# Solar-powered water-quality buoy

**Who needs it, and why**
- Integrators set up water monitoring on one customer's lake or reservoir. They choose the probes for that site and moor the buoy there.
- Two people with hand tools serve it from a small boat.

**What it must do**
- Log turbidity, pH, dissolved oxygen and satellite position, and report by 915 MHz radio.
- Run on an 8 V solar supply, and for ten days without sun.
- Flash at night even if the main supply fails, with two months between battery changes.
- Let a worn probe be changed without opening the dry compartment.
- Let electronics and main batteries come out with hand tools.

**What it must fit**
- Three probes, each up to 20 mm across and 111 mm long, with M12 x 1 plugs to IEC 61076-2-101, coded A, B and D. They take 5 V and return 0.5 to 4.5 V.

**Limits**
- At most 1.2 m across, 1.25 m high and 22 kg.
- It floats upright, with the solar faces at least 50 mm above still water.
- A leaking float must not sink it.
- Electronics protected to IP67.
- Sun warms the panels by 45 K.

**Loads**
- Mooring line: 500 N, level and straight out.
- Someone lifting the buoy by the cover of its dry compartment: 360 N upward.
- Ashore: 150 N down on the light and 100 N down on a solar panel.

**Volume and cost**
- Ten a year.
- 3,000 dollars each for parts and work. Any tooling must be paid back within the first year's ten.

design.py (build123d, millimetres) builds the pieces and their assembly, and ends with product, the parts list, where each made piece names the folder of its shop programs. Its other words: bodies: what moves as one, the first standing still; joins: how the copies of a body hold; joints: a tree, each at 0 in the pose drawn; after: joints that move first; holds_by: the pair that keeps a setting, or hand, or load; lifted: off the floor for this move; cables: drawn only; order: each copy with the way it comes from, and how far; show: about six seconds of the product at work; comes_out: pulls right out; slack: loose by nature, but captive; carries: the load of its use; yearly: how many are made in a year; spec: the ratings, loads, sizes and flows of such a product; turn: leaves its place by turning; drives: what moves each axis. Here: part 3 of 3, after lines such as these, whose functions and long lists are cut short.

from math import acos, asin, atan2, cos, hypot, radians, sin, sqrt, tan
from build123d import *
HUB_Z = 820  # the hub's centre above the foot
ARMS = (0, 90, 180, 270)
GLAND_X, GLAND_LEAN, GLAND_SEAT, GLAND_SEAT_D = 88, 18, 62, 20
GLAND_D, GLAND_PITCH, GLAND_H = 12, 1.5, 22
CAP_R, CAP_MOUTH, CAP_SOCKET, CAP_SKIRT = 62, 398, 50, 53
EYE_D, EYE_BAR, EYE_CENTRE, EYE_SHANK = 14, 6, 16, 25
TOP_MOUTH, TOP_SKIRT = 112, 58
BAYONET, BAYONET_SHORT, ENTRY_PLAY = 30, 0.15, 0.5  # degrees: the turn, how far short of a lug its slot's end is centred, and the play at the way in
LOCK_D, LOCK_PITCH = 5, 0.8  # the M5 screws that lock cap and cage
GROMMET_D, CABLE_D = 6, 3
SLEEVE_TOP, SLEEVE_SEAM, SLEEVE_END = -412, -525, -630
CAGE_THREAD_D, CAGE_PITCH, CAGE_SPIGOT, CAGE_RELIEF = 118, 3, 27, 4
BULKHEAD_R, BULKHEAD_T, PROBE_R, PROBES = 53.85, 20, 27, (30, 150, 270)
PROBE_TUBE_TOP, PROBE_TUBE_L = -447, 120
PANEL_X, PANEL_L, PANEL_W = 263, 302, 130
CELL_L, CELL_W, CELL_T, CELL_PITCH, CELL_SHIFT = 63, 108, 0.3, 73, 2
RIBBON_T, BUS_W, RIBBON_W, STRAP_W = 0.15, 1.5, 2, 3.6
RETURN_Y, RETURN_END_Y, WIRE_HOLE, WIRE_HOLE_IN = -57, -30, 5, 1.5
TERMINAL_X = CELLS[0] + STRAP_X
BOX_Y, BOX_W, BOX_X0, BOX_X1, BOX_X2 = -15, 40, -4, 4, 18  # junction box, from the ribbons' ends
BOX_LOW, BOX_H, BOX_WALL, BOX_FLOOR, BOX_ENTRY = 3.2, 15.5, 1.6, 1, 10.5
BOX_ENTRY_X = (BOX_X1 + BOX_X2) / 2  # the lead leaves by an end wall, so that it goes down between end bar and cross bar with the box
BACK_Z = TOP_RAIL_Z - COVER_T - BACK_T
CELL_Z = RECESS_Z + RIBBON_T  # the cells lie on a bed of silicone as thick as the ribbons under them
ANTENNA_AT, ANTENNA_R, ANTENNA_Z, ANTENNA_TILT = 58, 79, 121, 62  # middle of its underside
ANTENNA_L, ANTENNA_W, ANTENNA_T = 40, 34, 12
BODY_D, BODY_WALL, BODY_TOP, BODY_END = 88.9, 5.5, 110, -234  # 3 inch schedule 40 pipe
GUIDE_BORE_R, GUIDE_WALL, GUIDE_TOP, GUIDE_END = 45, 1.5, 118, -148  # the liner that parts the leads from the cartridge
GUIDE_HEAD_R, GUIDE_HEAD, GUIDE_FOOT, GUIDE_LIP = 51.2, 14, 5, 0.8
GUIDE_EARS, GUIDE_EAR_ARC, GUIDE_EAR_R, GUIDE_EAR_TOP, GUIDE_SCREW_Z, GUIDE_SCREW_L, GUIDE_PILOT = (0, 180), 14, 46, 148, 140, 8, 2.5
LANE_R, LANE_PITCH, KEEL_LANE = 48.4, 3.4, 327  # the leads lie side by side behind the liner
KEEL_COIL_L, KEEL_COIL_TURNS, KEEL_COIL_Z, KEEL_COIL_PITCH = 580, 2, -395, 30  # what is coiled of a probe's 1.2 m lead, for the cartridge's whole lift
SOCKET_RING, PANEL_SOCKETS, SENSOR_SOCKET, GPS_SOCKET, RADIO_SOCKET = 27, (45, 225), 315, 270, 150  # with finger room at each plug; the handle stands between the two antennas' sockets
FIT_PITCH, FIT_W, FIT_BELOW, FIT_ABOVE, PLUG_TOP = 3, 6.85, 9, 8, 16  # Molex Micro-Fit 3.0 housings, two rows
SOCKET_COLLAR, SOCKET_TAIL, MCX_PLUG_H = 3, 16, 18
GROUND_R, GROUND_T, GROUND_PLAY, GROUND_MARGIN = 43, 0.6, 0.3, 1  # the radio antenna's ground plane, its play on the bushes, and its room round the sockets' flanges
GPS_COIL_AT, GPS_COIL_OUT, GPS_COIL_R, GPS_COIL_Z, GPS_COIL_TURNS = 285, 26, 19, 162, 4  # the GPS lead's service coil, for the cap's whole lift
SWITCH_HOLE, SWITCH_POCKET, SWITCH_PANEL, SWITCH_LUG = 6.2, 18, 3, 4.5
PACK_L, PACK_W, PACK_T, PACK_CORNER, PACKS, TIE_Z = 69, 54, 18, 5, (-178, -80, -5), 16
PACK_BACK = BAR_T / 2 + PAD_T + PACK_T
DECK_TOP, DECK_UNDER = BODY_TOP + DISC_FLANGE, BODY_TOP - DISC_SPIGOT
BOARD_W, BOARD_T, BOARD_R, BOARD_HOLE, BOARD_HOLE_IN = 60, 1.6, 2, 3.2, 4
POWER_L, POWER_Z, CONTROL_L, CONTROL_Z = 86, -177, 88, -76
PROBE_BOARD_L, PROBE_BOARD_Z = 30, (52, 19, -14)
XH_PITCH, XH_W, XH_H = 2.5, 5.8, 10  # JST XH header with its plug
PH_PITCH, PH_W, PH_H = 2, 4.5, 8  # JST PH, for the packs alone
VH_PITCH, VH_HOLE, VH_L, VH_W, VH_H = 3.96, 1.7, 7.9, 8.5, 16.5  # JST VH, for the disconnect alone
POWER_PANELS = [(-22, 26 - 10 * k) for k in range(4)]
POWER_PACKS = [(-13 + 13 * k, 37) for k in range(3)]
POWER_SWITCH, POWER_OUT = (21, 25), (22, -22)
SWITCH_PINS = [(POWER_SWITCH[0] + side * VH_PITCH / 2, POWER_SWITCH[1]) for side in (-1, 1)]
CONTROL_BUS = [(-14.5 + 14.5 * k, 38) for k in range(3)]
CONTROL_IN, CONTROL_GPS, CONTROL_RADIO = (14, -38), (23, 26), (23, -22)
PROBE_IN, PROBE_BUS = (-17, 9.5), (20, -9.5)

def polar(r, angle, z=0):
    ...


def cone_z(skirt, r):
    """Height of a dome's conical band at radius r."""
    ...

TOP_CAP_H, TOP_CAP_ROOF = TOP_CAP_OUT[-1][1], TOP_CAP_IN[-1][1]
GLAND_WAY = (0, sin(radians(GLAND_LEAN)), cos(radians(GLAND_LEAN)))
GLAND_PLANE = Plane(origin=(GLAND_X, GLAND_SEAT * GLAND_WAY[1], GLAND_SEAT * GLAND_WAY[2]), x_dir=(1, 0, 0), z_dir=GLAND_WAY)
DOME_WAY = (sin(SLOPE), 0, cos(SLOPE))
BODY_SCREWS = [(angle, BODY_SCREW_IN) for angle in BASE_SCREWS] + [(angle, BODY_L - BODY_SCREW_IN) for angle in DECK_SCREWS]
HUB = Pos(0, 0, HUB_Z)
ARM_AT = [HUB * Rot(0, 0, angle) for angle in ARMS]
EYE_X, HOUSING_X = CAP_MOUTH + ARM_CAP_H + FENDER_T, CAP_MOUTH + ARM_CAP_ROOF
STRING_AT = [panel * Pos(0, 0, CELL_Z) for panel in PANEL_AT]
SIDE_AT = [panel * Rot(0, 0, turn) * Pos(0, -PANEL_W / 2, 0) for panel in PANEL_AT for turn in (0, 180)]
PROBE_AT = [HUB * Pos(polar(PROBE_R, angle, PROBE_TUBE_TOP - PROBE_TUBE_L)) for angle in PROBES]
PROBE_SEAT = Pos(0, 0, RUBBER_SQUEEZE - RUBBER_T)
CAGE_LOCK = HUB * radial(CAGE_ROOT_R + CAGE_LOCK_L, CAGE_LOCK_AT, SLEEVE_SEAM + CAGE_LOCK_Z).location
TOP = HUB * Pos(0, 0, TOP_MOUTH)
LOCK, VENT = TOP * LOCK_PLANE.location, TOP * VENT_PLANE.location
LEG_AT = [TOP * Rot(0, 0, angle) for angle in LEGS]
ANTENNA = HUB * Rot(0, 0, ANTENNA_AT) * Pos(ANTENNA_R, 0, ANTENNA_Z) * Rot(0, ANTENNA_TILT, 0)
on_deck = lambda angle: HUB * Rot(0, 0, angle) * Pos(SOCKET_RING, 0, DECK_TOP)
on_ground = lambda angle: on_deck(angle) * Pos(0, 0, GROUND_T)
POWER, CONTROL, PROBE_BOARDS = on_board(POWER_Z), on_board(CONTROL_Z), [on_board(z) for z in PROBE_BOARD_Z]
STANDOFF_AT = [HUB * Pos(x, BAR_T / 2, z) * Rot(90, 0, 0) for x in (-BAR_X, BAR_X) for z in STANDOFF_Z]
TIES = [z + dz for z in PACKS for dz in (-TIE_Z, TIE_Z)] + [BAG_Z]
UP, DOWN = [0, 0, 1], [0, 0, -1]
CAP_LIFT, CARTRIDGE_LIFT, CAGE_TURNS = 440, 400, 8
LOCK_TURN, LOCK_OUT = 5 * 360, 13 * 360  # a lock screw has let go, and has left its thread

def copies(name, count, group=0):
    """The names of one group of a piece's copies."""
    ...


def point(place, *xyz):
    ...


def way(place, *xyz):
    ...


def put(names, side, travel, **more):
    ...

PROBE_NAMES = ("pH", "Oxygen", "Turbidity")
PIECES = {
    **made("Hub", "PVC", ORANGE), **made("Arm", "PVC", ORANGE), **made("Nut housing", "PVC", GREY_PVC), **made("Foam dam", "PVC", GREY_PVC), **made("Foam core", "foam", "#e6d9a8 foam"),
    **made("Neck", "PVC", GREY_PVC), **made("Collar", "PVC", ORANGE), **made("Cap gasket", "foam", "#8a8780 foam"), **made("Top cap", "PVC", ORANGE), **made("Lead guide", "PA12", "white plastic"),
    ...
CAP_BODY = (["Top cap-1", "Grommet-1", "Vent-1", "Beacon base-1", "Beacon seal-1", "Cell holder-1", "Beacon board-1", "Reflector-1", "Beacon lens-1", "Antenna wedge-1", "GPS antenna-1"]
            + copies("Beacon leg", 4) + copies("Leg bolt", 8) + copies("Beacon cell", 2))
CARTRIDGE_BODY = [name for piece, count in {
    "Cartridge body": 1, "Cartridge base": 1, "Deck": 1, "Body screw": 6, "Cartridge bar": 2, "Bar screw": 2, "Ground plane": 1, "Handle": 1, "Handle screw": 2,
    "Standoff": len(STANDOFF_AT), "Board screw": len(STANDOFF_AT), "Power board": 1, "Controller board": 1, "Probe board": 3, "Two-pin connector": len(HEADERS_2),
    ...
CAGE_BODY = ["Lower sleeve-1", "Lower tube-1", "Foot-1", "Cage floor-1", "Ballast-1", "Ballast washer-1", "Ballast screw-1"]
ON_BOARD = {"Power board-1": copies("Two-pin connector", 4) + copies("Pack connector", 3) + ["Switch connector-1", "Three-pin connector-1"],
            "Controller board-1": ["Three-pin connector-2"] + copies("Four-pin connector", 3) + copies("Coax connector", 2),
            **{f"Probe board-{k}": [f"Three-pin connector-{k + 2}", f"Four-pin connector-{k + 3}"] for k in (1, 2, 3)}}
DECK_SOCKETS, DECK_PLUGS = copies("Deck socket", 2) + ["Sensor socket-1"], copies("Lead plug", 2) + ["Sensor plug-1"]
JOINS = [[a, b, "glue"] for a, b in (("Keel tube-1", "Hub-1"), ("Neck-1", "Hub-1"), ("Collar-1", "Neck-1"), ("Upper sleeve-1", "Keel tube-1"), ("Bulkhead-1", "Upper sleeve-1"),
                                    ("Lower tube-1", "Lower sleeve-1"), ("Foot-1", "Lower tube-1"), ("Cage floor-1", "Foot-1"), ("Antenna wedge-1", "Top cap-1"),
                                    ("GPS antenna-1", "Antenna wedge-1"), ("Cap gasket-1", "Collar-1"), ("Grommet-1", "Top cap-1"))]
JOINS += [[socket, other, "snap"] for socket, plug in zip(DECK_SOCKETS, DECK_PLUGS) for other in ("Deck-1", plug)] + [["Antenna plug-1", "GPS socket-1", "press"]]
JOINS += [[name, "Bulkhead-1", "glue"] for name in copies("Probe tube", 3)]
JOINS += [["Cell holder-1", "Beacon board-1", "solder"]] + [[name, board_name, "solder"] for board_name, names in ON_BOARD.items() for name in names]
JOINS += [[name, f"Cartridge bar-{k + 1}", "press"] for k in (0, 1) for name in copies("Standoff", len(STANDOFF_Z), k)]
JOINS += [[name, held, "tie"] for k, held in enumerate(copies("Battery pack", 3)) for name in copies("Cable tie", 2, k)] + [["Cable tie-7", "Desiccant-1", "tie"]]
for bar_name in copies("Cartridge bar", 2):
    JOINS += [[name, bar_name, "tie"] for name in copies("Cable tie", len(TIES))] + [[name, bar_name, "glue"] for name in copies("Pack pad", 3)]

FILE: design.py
for k in range(4):
    n, cells, fronts = k + 1, copies("Solar cell", 4, k), [f"End ribbon-{k + 1}"] + copies("Cell ribbon", 3, k)
    JOINS += [[f"{piece}-{n}", "Hub-1", "glue"] for piece in ("Arm", "Foam dam")] + [[f"{piece}-{n}", f"Arm-{n}", "glue"] for piece in ("Arm cap", "Foam dam", "Arm pin")]
    JOINS += [[f"Foam core-{n}", f"Foam dam-{n}", "glue"], [f"Nut housing-{n}", f"Arm cap-{n}", "glue"]]
    JOINS += [[name, f"Backing-{n}", "glue"] for name in cells + [f"Panel cover-{n}", f"Junction box-{n}"]] + [[f"Tape grid-{n}", name, "glue"] for name in fronts + [f"Panel cover-{n}"]]
    JOINS += [[ribbon, name, "solder"] for ribbon, name in zip(fronts + fronts[1:] + [f"Return ribbon-{n}"], cells + cells)]
    JOINS += [[name, f"Lower rail-{2 * k + side + 1}", "glue"] for side in (0, 1) for name in copies("Cushion", 2, 2 * k + side)]


def arm_steps(k):
    """One arm: the dam goes into the pipe and the nut into the cap on the bench; the eye is screwed in last, from outside."""
    n, out, back = k + 1, way(ARM_AT[k], 1, 0, 0), way(ARM_AT[k], -1, 0, 0)
    outer, inner = copies("Eye washer", 2, k)
    return [{"group": f"arm {n}", "steps": [{"put": [f"Arm-{n}"]}, put(f"Arm pin-{n}", back, 15), put(f"Foam dam-{n}", back, 70), put(f"Foam core-{n}", out, 330)]},
            {"group": f"cap {n}", "steps": [{"put": [f"Nut housing-{n}"]}, put(f"Eye nut-{n}", out, 20), put(inner, out, 10), put(f"Arm cap-{n}", out, 70)]},
            put(f"@arm {n}", out, 60), put(f"@cap {n}", out, 60), put(outer, out, 10), put(f"Eye bolt-{n}", out, 40)]


def panel_steps(k):
    """One panel: string, laminate and frame are built aside, then fitted to the arm."""
    n, cells, ribbons = k + 1, copies("Solar cell", 4, k), [f"End ribbon-{k + 1}"] + copies("Cell ribbon", 3, k)
    string = [{"put": [f"Return ribbon-{n}"]}] + [put(name, UP, 10) for pair in zip(cells[::-1], ribbons[::-1]) for name in pair]
    laminate = [{"put": [f"Backing-{n}"]}, put(f"@string {n}", UP, 10), put(f"Junction box-{n}", DOWN, 10), put(f"Tape grid-{n}", UP, 10), put(f"Panel cover-{n}", UP, 10)]
    frame = [{"put": copies("Cross bar", 3, k)}, put(copies("Clip", 6, k), UP, 30), put(copies("Lower rail", 2, k), UP, 30), put(copies("Clip rivet", 6, k), UP, 30),
             put(copies("End bar", 2, k), DOWN, 20), put(copies("Corner rivet", 4, k), UP, 30), put(copies("Cushion", 4, k), UP, 20)]
    return [{"group": f"string {n}", "steps": string}, {"group": f"laminate {n}", "steps": laminate}, {"group": f"frame {n}", "steps": frame},
            put(f"Lead gland-{n}", way(ARM_AT[k], *GLAND_WAY), 20), put(copies("Saddle", 3, k), UP, 20), put(f"@frame {n}", UP, 30), put(copies("Saddle screw", 6, k), UP, 40),
            put(f"@laminate {n}", UP, 40), put(copies("Top rail", 2, k), UP, 20),
            *[put(copies("Rail screw", 3, 2 * k + side), way(SIDE_AT[2 * k + side], 0, -1, 0), 22) for side in (0, 1)]]


FRONT, BACK = [0, -1, 0], [0, 1, 0]
HOLDER_STEPS = [{"put": ["Bulkhead-1"]}, put(copies("Probe tube", 3), DOWN, 60), put(copies("Probe seal", 3), DOWN, 10), put([f"{name} socket-1" for name in PROBE_NAMES], DOWN, 20)]
CAGE_STEPS = [{"put": ["Foot-1"]}, put("Cage floor-1", DOWN, 60), put("Ballast-1", DOWN, 50), put("Ballast washer-1", UP, 60), put("Ballast screw-1", UP, 90),
              put("Lower tube-1", UP, 60), put("Lower sleeve-1", UP, 60)]
BOARD_GROUPS = [{"group": name, "steps": [{"put": [name]}, put(parts, FRONT, 15)]} for name, parts in ON_BOARD.items()]
DECK_STEPS = [{"put": ["Deck-1"]}, put("Disconnect switch-1", DOWN, 30), put("Ground plane-1", UP, 20), put("Switch nut-1", UP, 20), put(["GPS socket-1", "Antenna socket-1"], UP, 25),
              put(DECK_SOCKETS, UP, 15), put("Handle-1", UP, 20), put(copies("Handle screw", 2), DOWN, 30)]
CARTRIDGE_STEPS = [
    {"put": copies("Cartridge bar", 2)}, put(copies("Standoff", len(STANDOFF_AT)), BACK, 15), put("Cartridge base-1", DOWN, 20), put(copies("Bar screw", 2), UP, 20),
    *[put(f"@{name}", FRONT, 20) for name in ON_BOARD], put(copies("Board screw", len(STANDOFF_AT)), FRONT, 20),
    put(copies("Pack pad", 3), BACK, 20), put(copies("Battery pack", 3) + ["Desiccant-1"], BACK, 30), {"put": copies("Cable tie", len(TIES)), "in_place": "tied"},
    put("Cartridge body-1", UP, 400), put("@deck", UP, 70),
    *[put(f"Body screw-{k + 1}", list(polar(1, angle)), 20) for k, (angle, _) in enumerate(BODY_SCREWS)],
    put("Radio antenna-1", UP, 15)]
LAMP_STEPS = [{"put": ["Beacon board-1"]}, put("Cell holder-1", DOWN, 15), put(copies("Beacon cell", 2), DOWN, 15)]
BEACON_STEPS = [{"put": ["Beacon base-1"]}, put(copies("Beacon leg", 4), DOWN, 10), put(copies("Leg bolt", 4, 1), DOWN, 12), put("Beacon seal-1", UP, 20),
                put("@lamp", UP, 20), put("Reflector-1", UP, 10), put("Beacon lens-1", UP, 30)]
TOP_STEPS = [{"put": ["Top cap-1"]}, put("Grommet-1", UP, 15), put("Vent-1", way(VENT, *UP), 10), put("Antenna wedge-1", list(polar(1, ANTENNA_AT)), 10), put("GPS antenna-1", way(ANTENNA, 0, 0, 1), 10),
             put("@beacon", UP, 30), *[put(f"Leg bolt-{k + 1}", way(at, *DOME_WAY), 12) for k, at in enumerate(LEG_AT)]]
ORDER = [
    {"put": ["Hub-1"]}, put("Keel tube-1", DOWN, 60), put("Neck-1", UP, 60), put("Collar-1", UP, 100), put("Cap gasket-1", UP, 60), *[step for k in range(4) for step in arm_steps(k)],
    put("Upper sleeve-1", DOWN, 70), {"group": "probe holder", "steps": HOLDER_STEPS}, put("@probe holder", DOWN, 120), *[step for k in range(4) for step in panel_steps(k)],
    put("Lead guide-1", UP, 320), *[put(f"Guide screw-{k + 1}", list(polar(1, angle)), 12) for k, angle in enumerate(GUIDE_EARS)], put("Neck seal-1", UP, 50),
    put([f"{name} probe-1" for name in PROBE_NAMES], DOWN, 20), {"group": "cage", "steps": CAGE_STEPS}, put("@cage", DOWN, 200), put("Cage screw-1", way(CAGE_LOCK, *UP), 12),
    *BOARD_GROUPS, {"group": "deck", "steps": DECK_STEPS}, {"group": "cartridge", "steps": CARTRIDGE_STEPS}, put("@cartridge", UP, CARTRIDGE_LIFT),
    put(DECK_PLUGS + ["Antenna plug-1"], UP, 50),
    {"group": "lamp", "steps": LAMP_STEPS}, {"group": "beacon", "steps": BEACON_STEPS}, {"group": "top", "steps": TOP_STEPS},
    put("@top", UP, 60, turn={"at": [0, 0, HUB_Z], "axis": UP, "angle": BAYONET}), put("Lock screw-1", way(LOCK, *UP), 15), put("Shackle-1", DOWN, 30), put("Shackle pin-1", FRONT, 25)]


def lead(d, colour, *stations):
    return {"d": d, "finish": f"{colour} rubber", "through": [[body, point(place, *at), way(place, *along)] for body, place, at, along in stations]}


def lane(angle, place, z, lean=0):
    """Behind the liner, at a place beside other leads."""
    return "hull", HUB * Rot(0, 0, angle), (LANE_R, place * LANE_PITCH, z), (0, lean, 1)


def deck_entry(angle, place):
    """Up through a notch of the liner, and over into the plug."""
    at, top, y = HUB * Rot(0, 0, angle), DECK_TOP + PLUG_TOP, place * LANE_PITCH
    return [lane(angle, place, GUIDE_TOP - GUIDE_HEAD - 5), lane(angle, place, top),
            ("cartridge", at, ((LANE_R + SOCKET_RING) / 2, y, top + (LANE_R - SOCKET_RING) / 2), (-1, 0, 0)), ("cartridge", at, (SOCKET_RING, y, top), DOWN)]


def panel_lead(k):
    """From the junction box through the gland, round a service coil in the dam, and up behind the liner."""
    at, gland_at, end, side = ARM_AT[k], ARM_AT[k] * GLAND_PLANE.location, PANEL_SOCKETS[k // 2], k % 2 - 0.5
    x, y, z = PANEL_X + TERMINAL_X + BOX_ENTRY_X, BOX_Y - BOX_W / 2, BACK_Z - BOX_ENTRY
    out = [("hull", at, (x, BOX_Y, z), FRONT), ("hull", at, (x, y, z), FRONT), ("hull", at, (x - 11, y - 11, z), (-1, 0, 0)), ("hull", at, (x - 21, y - 5, z), (-1, 2, 0))]
    coil = [("hull", at * Rot(-75 - 90 * n, 0, 0), (GLAND_X + 2 - 2.5 * n, 0, 40), (-0.04, 1, 0)) for n in range(7)]
    climb = [lane(ARMS[k] + (end - ARMS[k]) * n / 4, 0, 16 + 21 * n, -1.2 * side) for n in (1, 2, 3)]
    return lead(CABLE_D, "black", *out, ("hull", at, (92, -4, 84), (-0.4, 0.7, 0.6)),
                ("hull", gland_at, (0, -11, GLAND_H + 11), (0, 1, 0)), ("hull", gland_at, (0, 0, GLAND_H), DOWN), ("hull", gland_at, (0, 0, -12), DOWN), *coil,
                ("hull", at, (78, 12, 22), (0, -0.2, -1)), ("hull", at, (64, 3, 0), (-1, -0.1, 0)), lane(ARMS[k], 0, 16), *climb, *deck_entry(end, side))


def panel_cores(k):
    """The two cores of a panel's lead, from the ribbons' ends to where its jacket starts."""
    at, entry = STRING_AT[k] * Pos(TERMINAL_X, 0, 0), BACK_Z - BOX_ENTRY - CELL_Z
    cores = (("black", 0, CELL_T, 1), ("red", RETURN_END_Y, -RIBBON_T, -1))
    return [lead(1, colour, ("hull", at, (0, y, z), DOWN), ("hull", at, (4.5, y, -3.8), (1, 0, 0)), ("hull", at, (BOX_ENTRY_X + side * 0.9, y - side * 7, entry + 8), (0, -side, -0.2)),
                 ("hull", at, (BOX_ENTRY_X + side * 0.9, BOX_Y + 4, entry + 4), DOWN), ("hull", at, (BOX_ENTRY_X + side * 0.9, BOX_Y, entry), FRONT)) for colour, y, z, side in cores]


def probe_lead(k):
    """From the probe's socket through its tube, round a service coil in the keel, and up behind the liner. The three coils lie one inside another."""
    start, place = PROBES[k], k - 1
    turn = (KEEL_LANE - start) % 360 + 360 * KEEL_COIL_TURNS
    r, rise = KEEL_COIL_L / radians(turn), KEEL_COIL_PITCH * turn / 360
    coil = [("hull", HUB * Rot(0, 0, start + angle), (r, 0, KEEL_COIL_Z + rise * angle / turn), (0, KEEL_COIL_L, rise)) for angle in range(60, turn, 60)]
    return lead(CABLE_D, "black", ("hull", PROBE_AT[k] * PROBE_SEAT, (0, 0, 11), UP), ("hull", PROBE_AT[k], (0, 0, PROBE_TUBE_L + 10), UP), *coil,
                lane(KEEL_LANE, place, BODY_END - 15), lane(KEEL_LANE, place, GUIDE_END + 20), lane((KEEL_LANE + SENSOR_SOCKET) / 2, place, 0, -0.06), *deck_entry(SENSOR_SOCKET, place))


def antenna_lead():
    """From the puck over the dome, through the grommet and round a service coil that is tucked in front of the handle, away from the radio antenna."""
    over, plug_top = TOP * Rot(0, 0, ANTENNA_AT - 12), (0, 0, SOCKET_COLLAR + MCX_PLUG_H)
    middle = HUB * Pos(polar(GPS_COIL_OUT, GPS_COIL_AT, GPS_COIL_Z))
    coil = [("cartridge", middle * Rot(0, 0, -angle), (GPS_COIL_R, 0, -CABLE_D * (angle + 60) / 360), (0, -1, 0)) for angle in range(-60, 360 * GPS_COIL_TURNS + 1, 60)]
    return lead(CABLE_D, "black", ("cap", ANTENNA, (-ANTENNA_L / 2, 0, 6), (-1, 0, 0)), ("cap", over, (CAP_R + 4, 0, TOP_SKIRT - 4), (-0.3, 0, 1)),
                ("cap", over, (50, 0, cone_z(TOP_SKIRT, 50) + 4), (-1, 0, 0.4)), ("cap", over, (10, 0, TOP_CAP_H + 10), (-1, 0, 0)), ("cap", over, (0, 0, TOP_CAP_H), DOWN),
                ("cap", over, (0, 0, TOP_CAP_ROOF), DOWN), ("cartridge", HUB * Rot(0, 0, -30), (10, 0, GPS_COIL_Z), (1, 0, 0)), *coil,
                ("cartridge", on_ground(GPS_SOCKET), (8, 11, plug_top[2] + 13), (-0.4, -1, -0.1)), ("cartridge", on_ground(GPS_SOCKET), plug_top, DOWN))


LANE_Y, LANE_BEND = -28, 6  # the lane in front of the boards, and a wire's least bend from there into a tall plug


def into(place, at, high=XH_H, side=1):
    """Down (side 1) or up (side -1) the lane in front of the boards, and into a connector."""
    x, y, z = point(place, *at, BOARD_T + high)
    bend = max(y - LANE_Y, LANE_BEND)
    return [("cartridge", Pos(), (x, y - bend, z + side * bend), (0, 0, -side)), ("cartridge", Pos(), (x, y, z), BACK)]


def out_of(place, at, side=1):
    return [(body, p, xyz, [-v for v in along]) for body, p, xyz, along in into(place, at, side=side)[::-1]]


def from_deck(xyz, lane_x, place, at, high=XH_H):
    """From under the deck, between the bars if it starts behind them, and down a lane."""
    x, y, _ = xyz
    stations = [("cartridge", HUB, xyz, DOWN)]
    if y > 0:
        stations.append(("cartridge", HUB, (0.45 * x, 0, 86), FRONT))
    if (end_z := point(place, *at, 0)[2] - HUB_Z) < 30:
        stations += [("cartridge", HUB, (lane_x, LANE_Y - 3, z), DOWN) for z in (66, end_z + 34)]
    return stations + into(place, at, high)


def pack_lead(k, pin):
    """One of a pack's three wires, through the gap between the two lower packs to the power board."""
    x, gap, y = POWER_PACKS[k][0] + pin * PH_PITCH, (POWER_Z + POWER_L / 2 + CONTROL_Z - CONTROL_L / 2) / 2, PACK_BACK - PACK_T / 2
    side, near = -1 if k == 1 else 1, 0.85 * x
    end = PACKS[k] + side * PACK_L / 2
    stations = [("cartridge", HUB, (near, y, end), (0, 0, side))]
    if k == 2:
        stations += [("cartridge", HUB, (near, y + 8, end + 8), BACK), ("cartridge", HUB, (near, y + 16, end), DOWN), ("cartridge", HUB, (near, y + 16, gap + 12), DOWN)]
    stations += [("cartridge", HUB, (near, -3, gap), FRONT), ("cartridge", HUB, (x, -18, gap + 1), FRONT)]
    middle = (gap + 1 + POWER_Z + POWER_PACKS[k][1]) / 2
    return lead(1.4, ("red", "black", "white")[pin + 1], *stations, ("cartridge", HUB, (x, LANE_Y + 3, middle), DOWN), ("cartridge", POWER, (x, POWER_PACKS[k][1], BOARD_T + PH_H), DOWN))


def socket_tail(angle, place=0, below=FIT_BELOW):
    x, y, _ = point(on_deck(angle), 0, place * FIT_PITCH, 0)
    return x, y, DECK_TOP - below


# Supply rails:
#   PV, 8 V (9.6 V open) and 2 A: four panels in series, by their two-core leads, two deck sockets and wires to J1-J4 of the power board; any three of them charge.
#   BAT, 3.7 V: three packs on BT1-BT3, each behind a 1.5 A fuse, charged at 1 A; the toggle on J5, and a load switch under 3.3 V, cut them off from the converter.
#   5 V, 0.5 A: from the converter on J6, with a core that tells the packs' voltage, to the controller board, which switches it on for each reading to three four-core wires and the probe boards.
#   3.3 V, 0.25 and 0.1 A: on the controller board, one regulator feeds logger, card and radio, and a switched one receiver and antenna; two coaxial wires reach the antenna sockets.
#   Isolated 5 V, regulated, 0.05 A each: a probe board feeds and reads its probe by a three-core wire, the sensor socket, a lead and the probe's own socket.
#   3 V, 0.08 A: the beacon's own two cells, in a holder on its board, behind a 0.2 A fuse and a switch. Nothing is driven, so there is no stop button.
# On the power board, panels, packs, disconnect and 5 V each have a plug of their own series or pin count, so that no lead fits another's header.
CABLES = ([panel_lead(k) for k in range(4)] + [probe_lead(k) for k in range(3)] + [antenna_lead()] + [core for k in range(4) for core in panel_cores(k)]
          + [pack_lead(k, pin) for k in range(3) for pin in (-1, 0, 1)]
          + [lead(2, "red", *from_deck(socket_tail(PANEL_SOCKETS[k // 2], k % 2 - 0.5), -11 - 2.5 * k, POWER, at)) for k, at in enumerate(POWER_PANELS)]
          + [lead(2, "yellow", *from_deck(socket_tail(SENSOR_SOCKET, k - 1), -3.5 - 2.5 * k, place, PROBE_IN)) for k, place in enumerate(PROBE_BOARDS)]
          + [lead(1.2, "grey", *from_deck(socket_tail(angle, below=SOCKET_TAIL - GROUND_T), x, CONTROL, at, 2.5)) for angle, x, at in ((GPS_SOCKET, 13, CONTROL_GPS), (RADIO_SOCKET, 15, CONTROL_RADIO))]
          + [lead(1.7, "red", *from_deck((side * SWITCH_LUG, 0, DECK_TOP - 18), 19 + side * 1.5, POWER, at, VH_H)) for side, at in zip((-1, 1), SWITCH_PINS)]
          + [lead(2, "blue", *out_of(CONTROL, CONTROL_BUS[k]), *into(PROBE_BOARDS[k], PROBE_BUS, side=-1)) for k in range(2)]
          + [lead(2, "blue", ("cartridge", CONTROL, (*CONTROL_BUS[2], BOARD_T + XH_H), UP),
                  ("cartridge", HUB, ((CONTROL_BUS[2][0] + PROBE_BUS[0]) / 2, LANE_Y + 1, (CONTROL_Z + CONTROL_BUS[2][1] + PROBE_BOARD_Z[2] + PROBE_BUS[1]) / 2), (0.35, 0, 1)),
                  ("cartridge", PROBE_BOARDS[2], (*PROBE_BUS, BOARD_T + XH_H), DOWN))]
          + [lead(2, "red", *out_of(POWER, POWER_OUT), *into(CONTROL, CONTROL_IN, side=-1))])

product = {
    "name": "Solar cross-float sensor buoy",
    "yearly": 10,
    "pieces": PIECES,
    "bodies": {"hull": ["Hub-1"], "cap": CAP_BODY, "lock screw": ["Lock screw-1"], "cartridge": CARTRIDGE_BODY, "cage": CAGE_BODY, "cage screw": ["Cage screw-1"],
               "shackle": ["Shackle-1", "Shackle pin-1"]},
    "joins": JOINS,
    "joints": [
        # The lock screw stands in a hole of the neck, which it finds only with the cap turned right home; backed out, it bleeds the hull while the lugs still hold.
        # Off its lugs the cap is held by hand, and has no guide
        {"name": "cap", "type": "turn-slide", "on": "hull", "moves": "cap", "at": [0, 0, HUB_Z + TOP_MOUTH], "axis": UP, "range": {"turn": [0, BAYONET], "slide": [0, CAP_LIFT]},
         "after": {"cap lock": LOCK_TURN, "cap.turn": BAYONET}, "comes_out": True, "holds_by": "hand"},
        {"name": "cap lock", "type": "screw", "on": "cap", "moves": "lock screw", "at": point(LOCK, 0, 0, 0), "axis": way(LOCK, *UP), "pitch": LOCK_PITCH, "range": [0, LOCK_OUT],
         "comes_out": True, "holds_by": ["Lock screw-1", "Top cap-1"]},
        {"name": "cartridge", "type": "slide", "on": "hull", "moves": "cartridge", "at": [0, 0, HUB_Z], "axis": UP, "range": [0, CARTRIDGE_LIFT],
         "after": {"cap lock": LOCK_TURN, "cap.turn": BAYONET, "cap.slide": CAP_LIFT}, "comes_out": True, "holds_by": "hand"},
        {"name": "cage", "type": "screw", "on": "hull", "moves": "cage", "at": [0, 0, HUB_Z + SLEEVE_SEAM], "axis": DOWN, "pitch": CAGE_PITCH, "range": [0, 360 * CAGE_TURNS],
         "after": {"cage lock": LOCK_TURN}, "comes_out": True, "lifted": True, "holds_by": ["Cage screw-1", "Lower sleeve-1"]},
        {"name": "cage lock", "type": "screw", "on": "hull", "moves": "cage screw", "at": point(CAGE_LOCK, 0, 0, 0), "axis": way(CAGE_LOCK, *UP), "pitch": LOCK_PITCH, "range": [0, LOCK_OUT],
         "comes_out": True, "holds_by": ["Cage screw-1", "Lower sleeve-1"]},
        # The shackle hangs loose in its eye and can swing every way
        {"name": "shackle", "type": "hinge", "on": "hull", "moves": "shackle", "at": point(HUB, EYE_X + EYE_CENTRE, 0, 0), "axis": FRONT, "slack": True}],
    "drives": [],  # nothing is driven: hands and the sea move all that moves
    "cables": CABLES,
    "order": ORDER,
    "show": [{"light": True, "seconds": 1}, {"move": {"shackle": 60, "cap lock": LOCK_TURN, "cage lock": LOCK_TURN}, "seconds": 0.7}, {"move": {"cap.turn": BAYONET, "shackle": 0}, "seconds": 0.7},
             {"move": {"cap.slide": CAP_LIFT}, "seconds": 1}, {"move": {"cartridge": 0.8 * CARTRIDGE_LIFT}, "seconds": 1.2}, {"move": {"cartridge": 0}, "seconds": 0.8},
             {"move": {"cap.slide": 0}, "seconds": 0.8}, {"move": {"cap.turn": 0}, "seconds": 0.4}, {"move": {"cage": 180 * CAGE_TURNS}, "seconds": 0.8}, {"move": {"cage": 0}, "seconds": 0.8},
             {"move": {"cap lock": 0, "cage lock": 0}, "seconds": 0.4}],
    # A mooring line pulls this hard only afloat, against the water; on its foot the buoy tips at 14 N
    "carries": [{"on": ["Eye bolt-1"], "newtons": 500, "way": [1, 0, 0]}],
    "spec": {"grams": 17800, "volts": 8, "ip": 67,
             "loads": [{"on": "Top cap-1", "newtons": 360, "way": UP}, {"on": "Beacon lens-1", "newtons": 150, "way": DOWN}, {"on": "Panel cover-1", "newtons": 100, "way": DOWN}]},
}
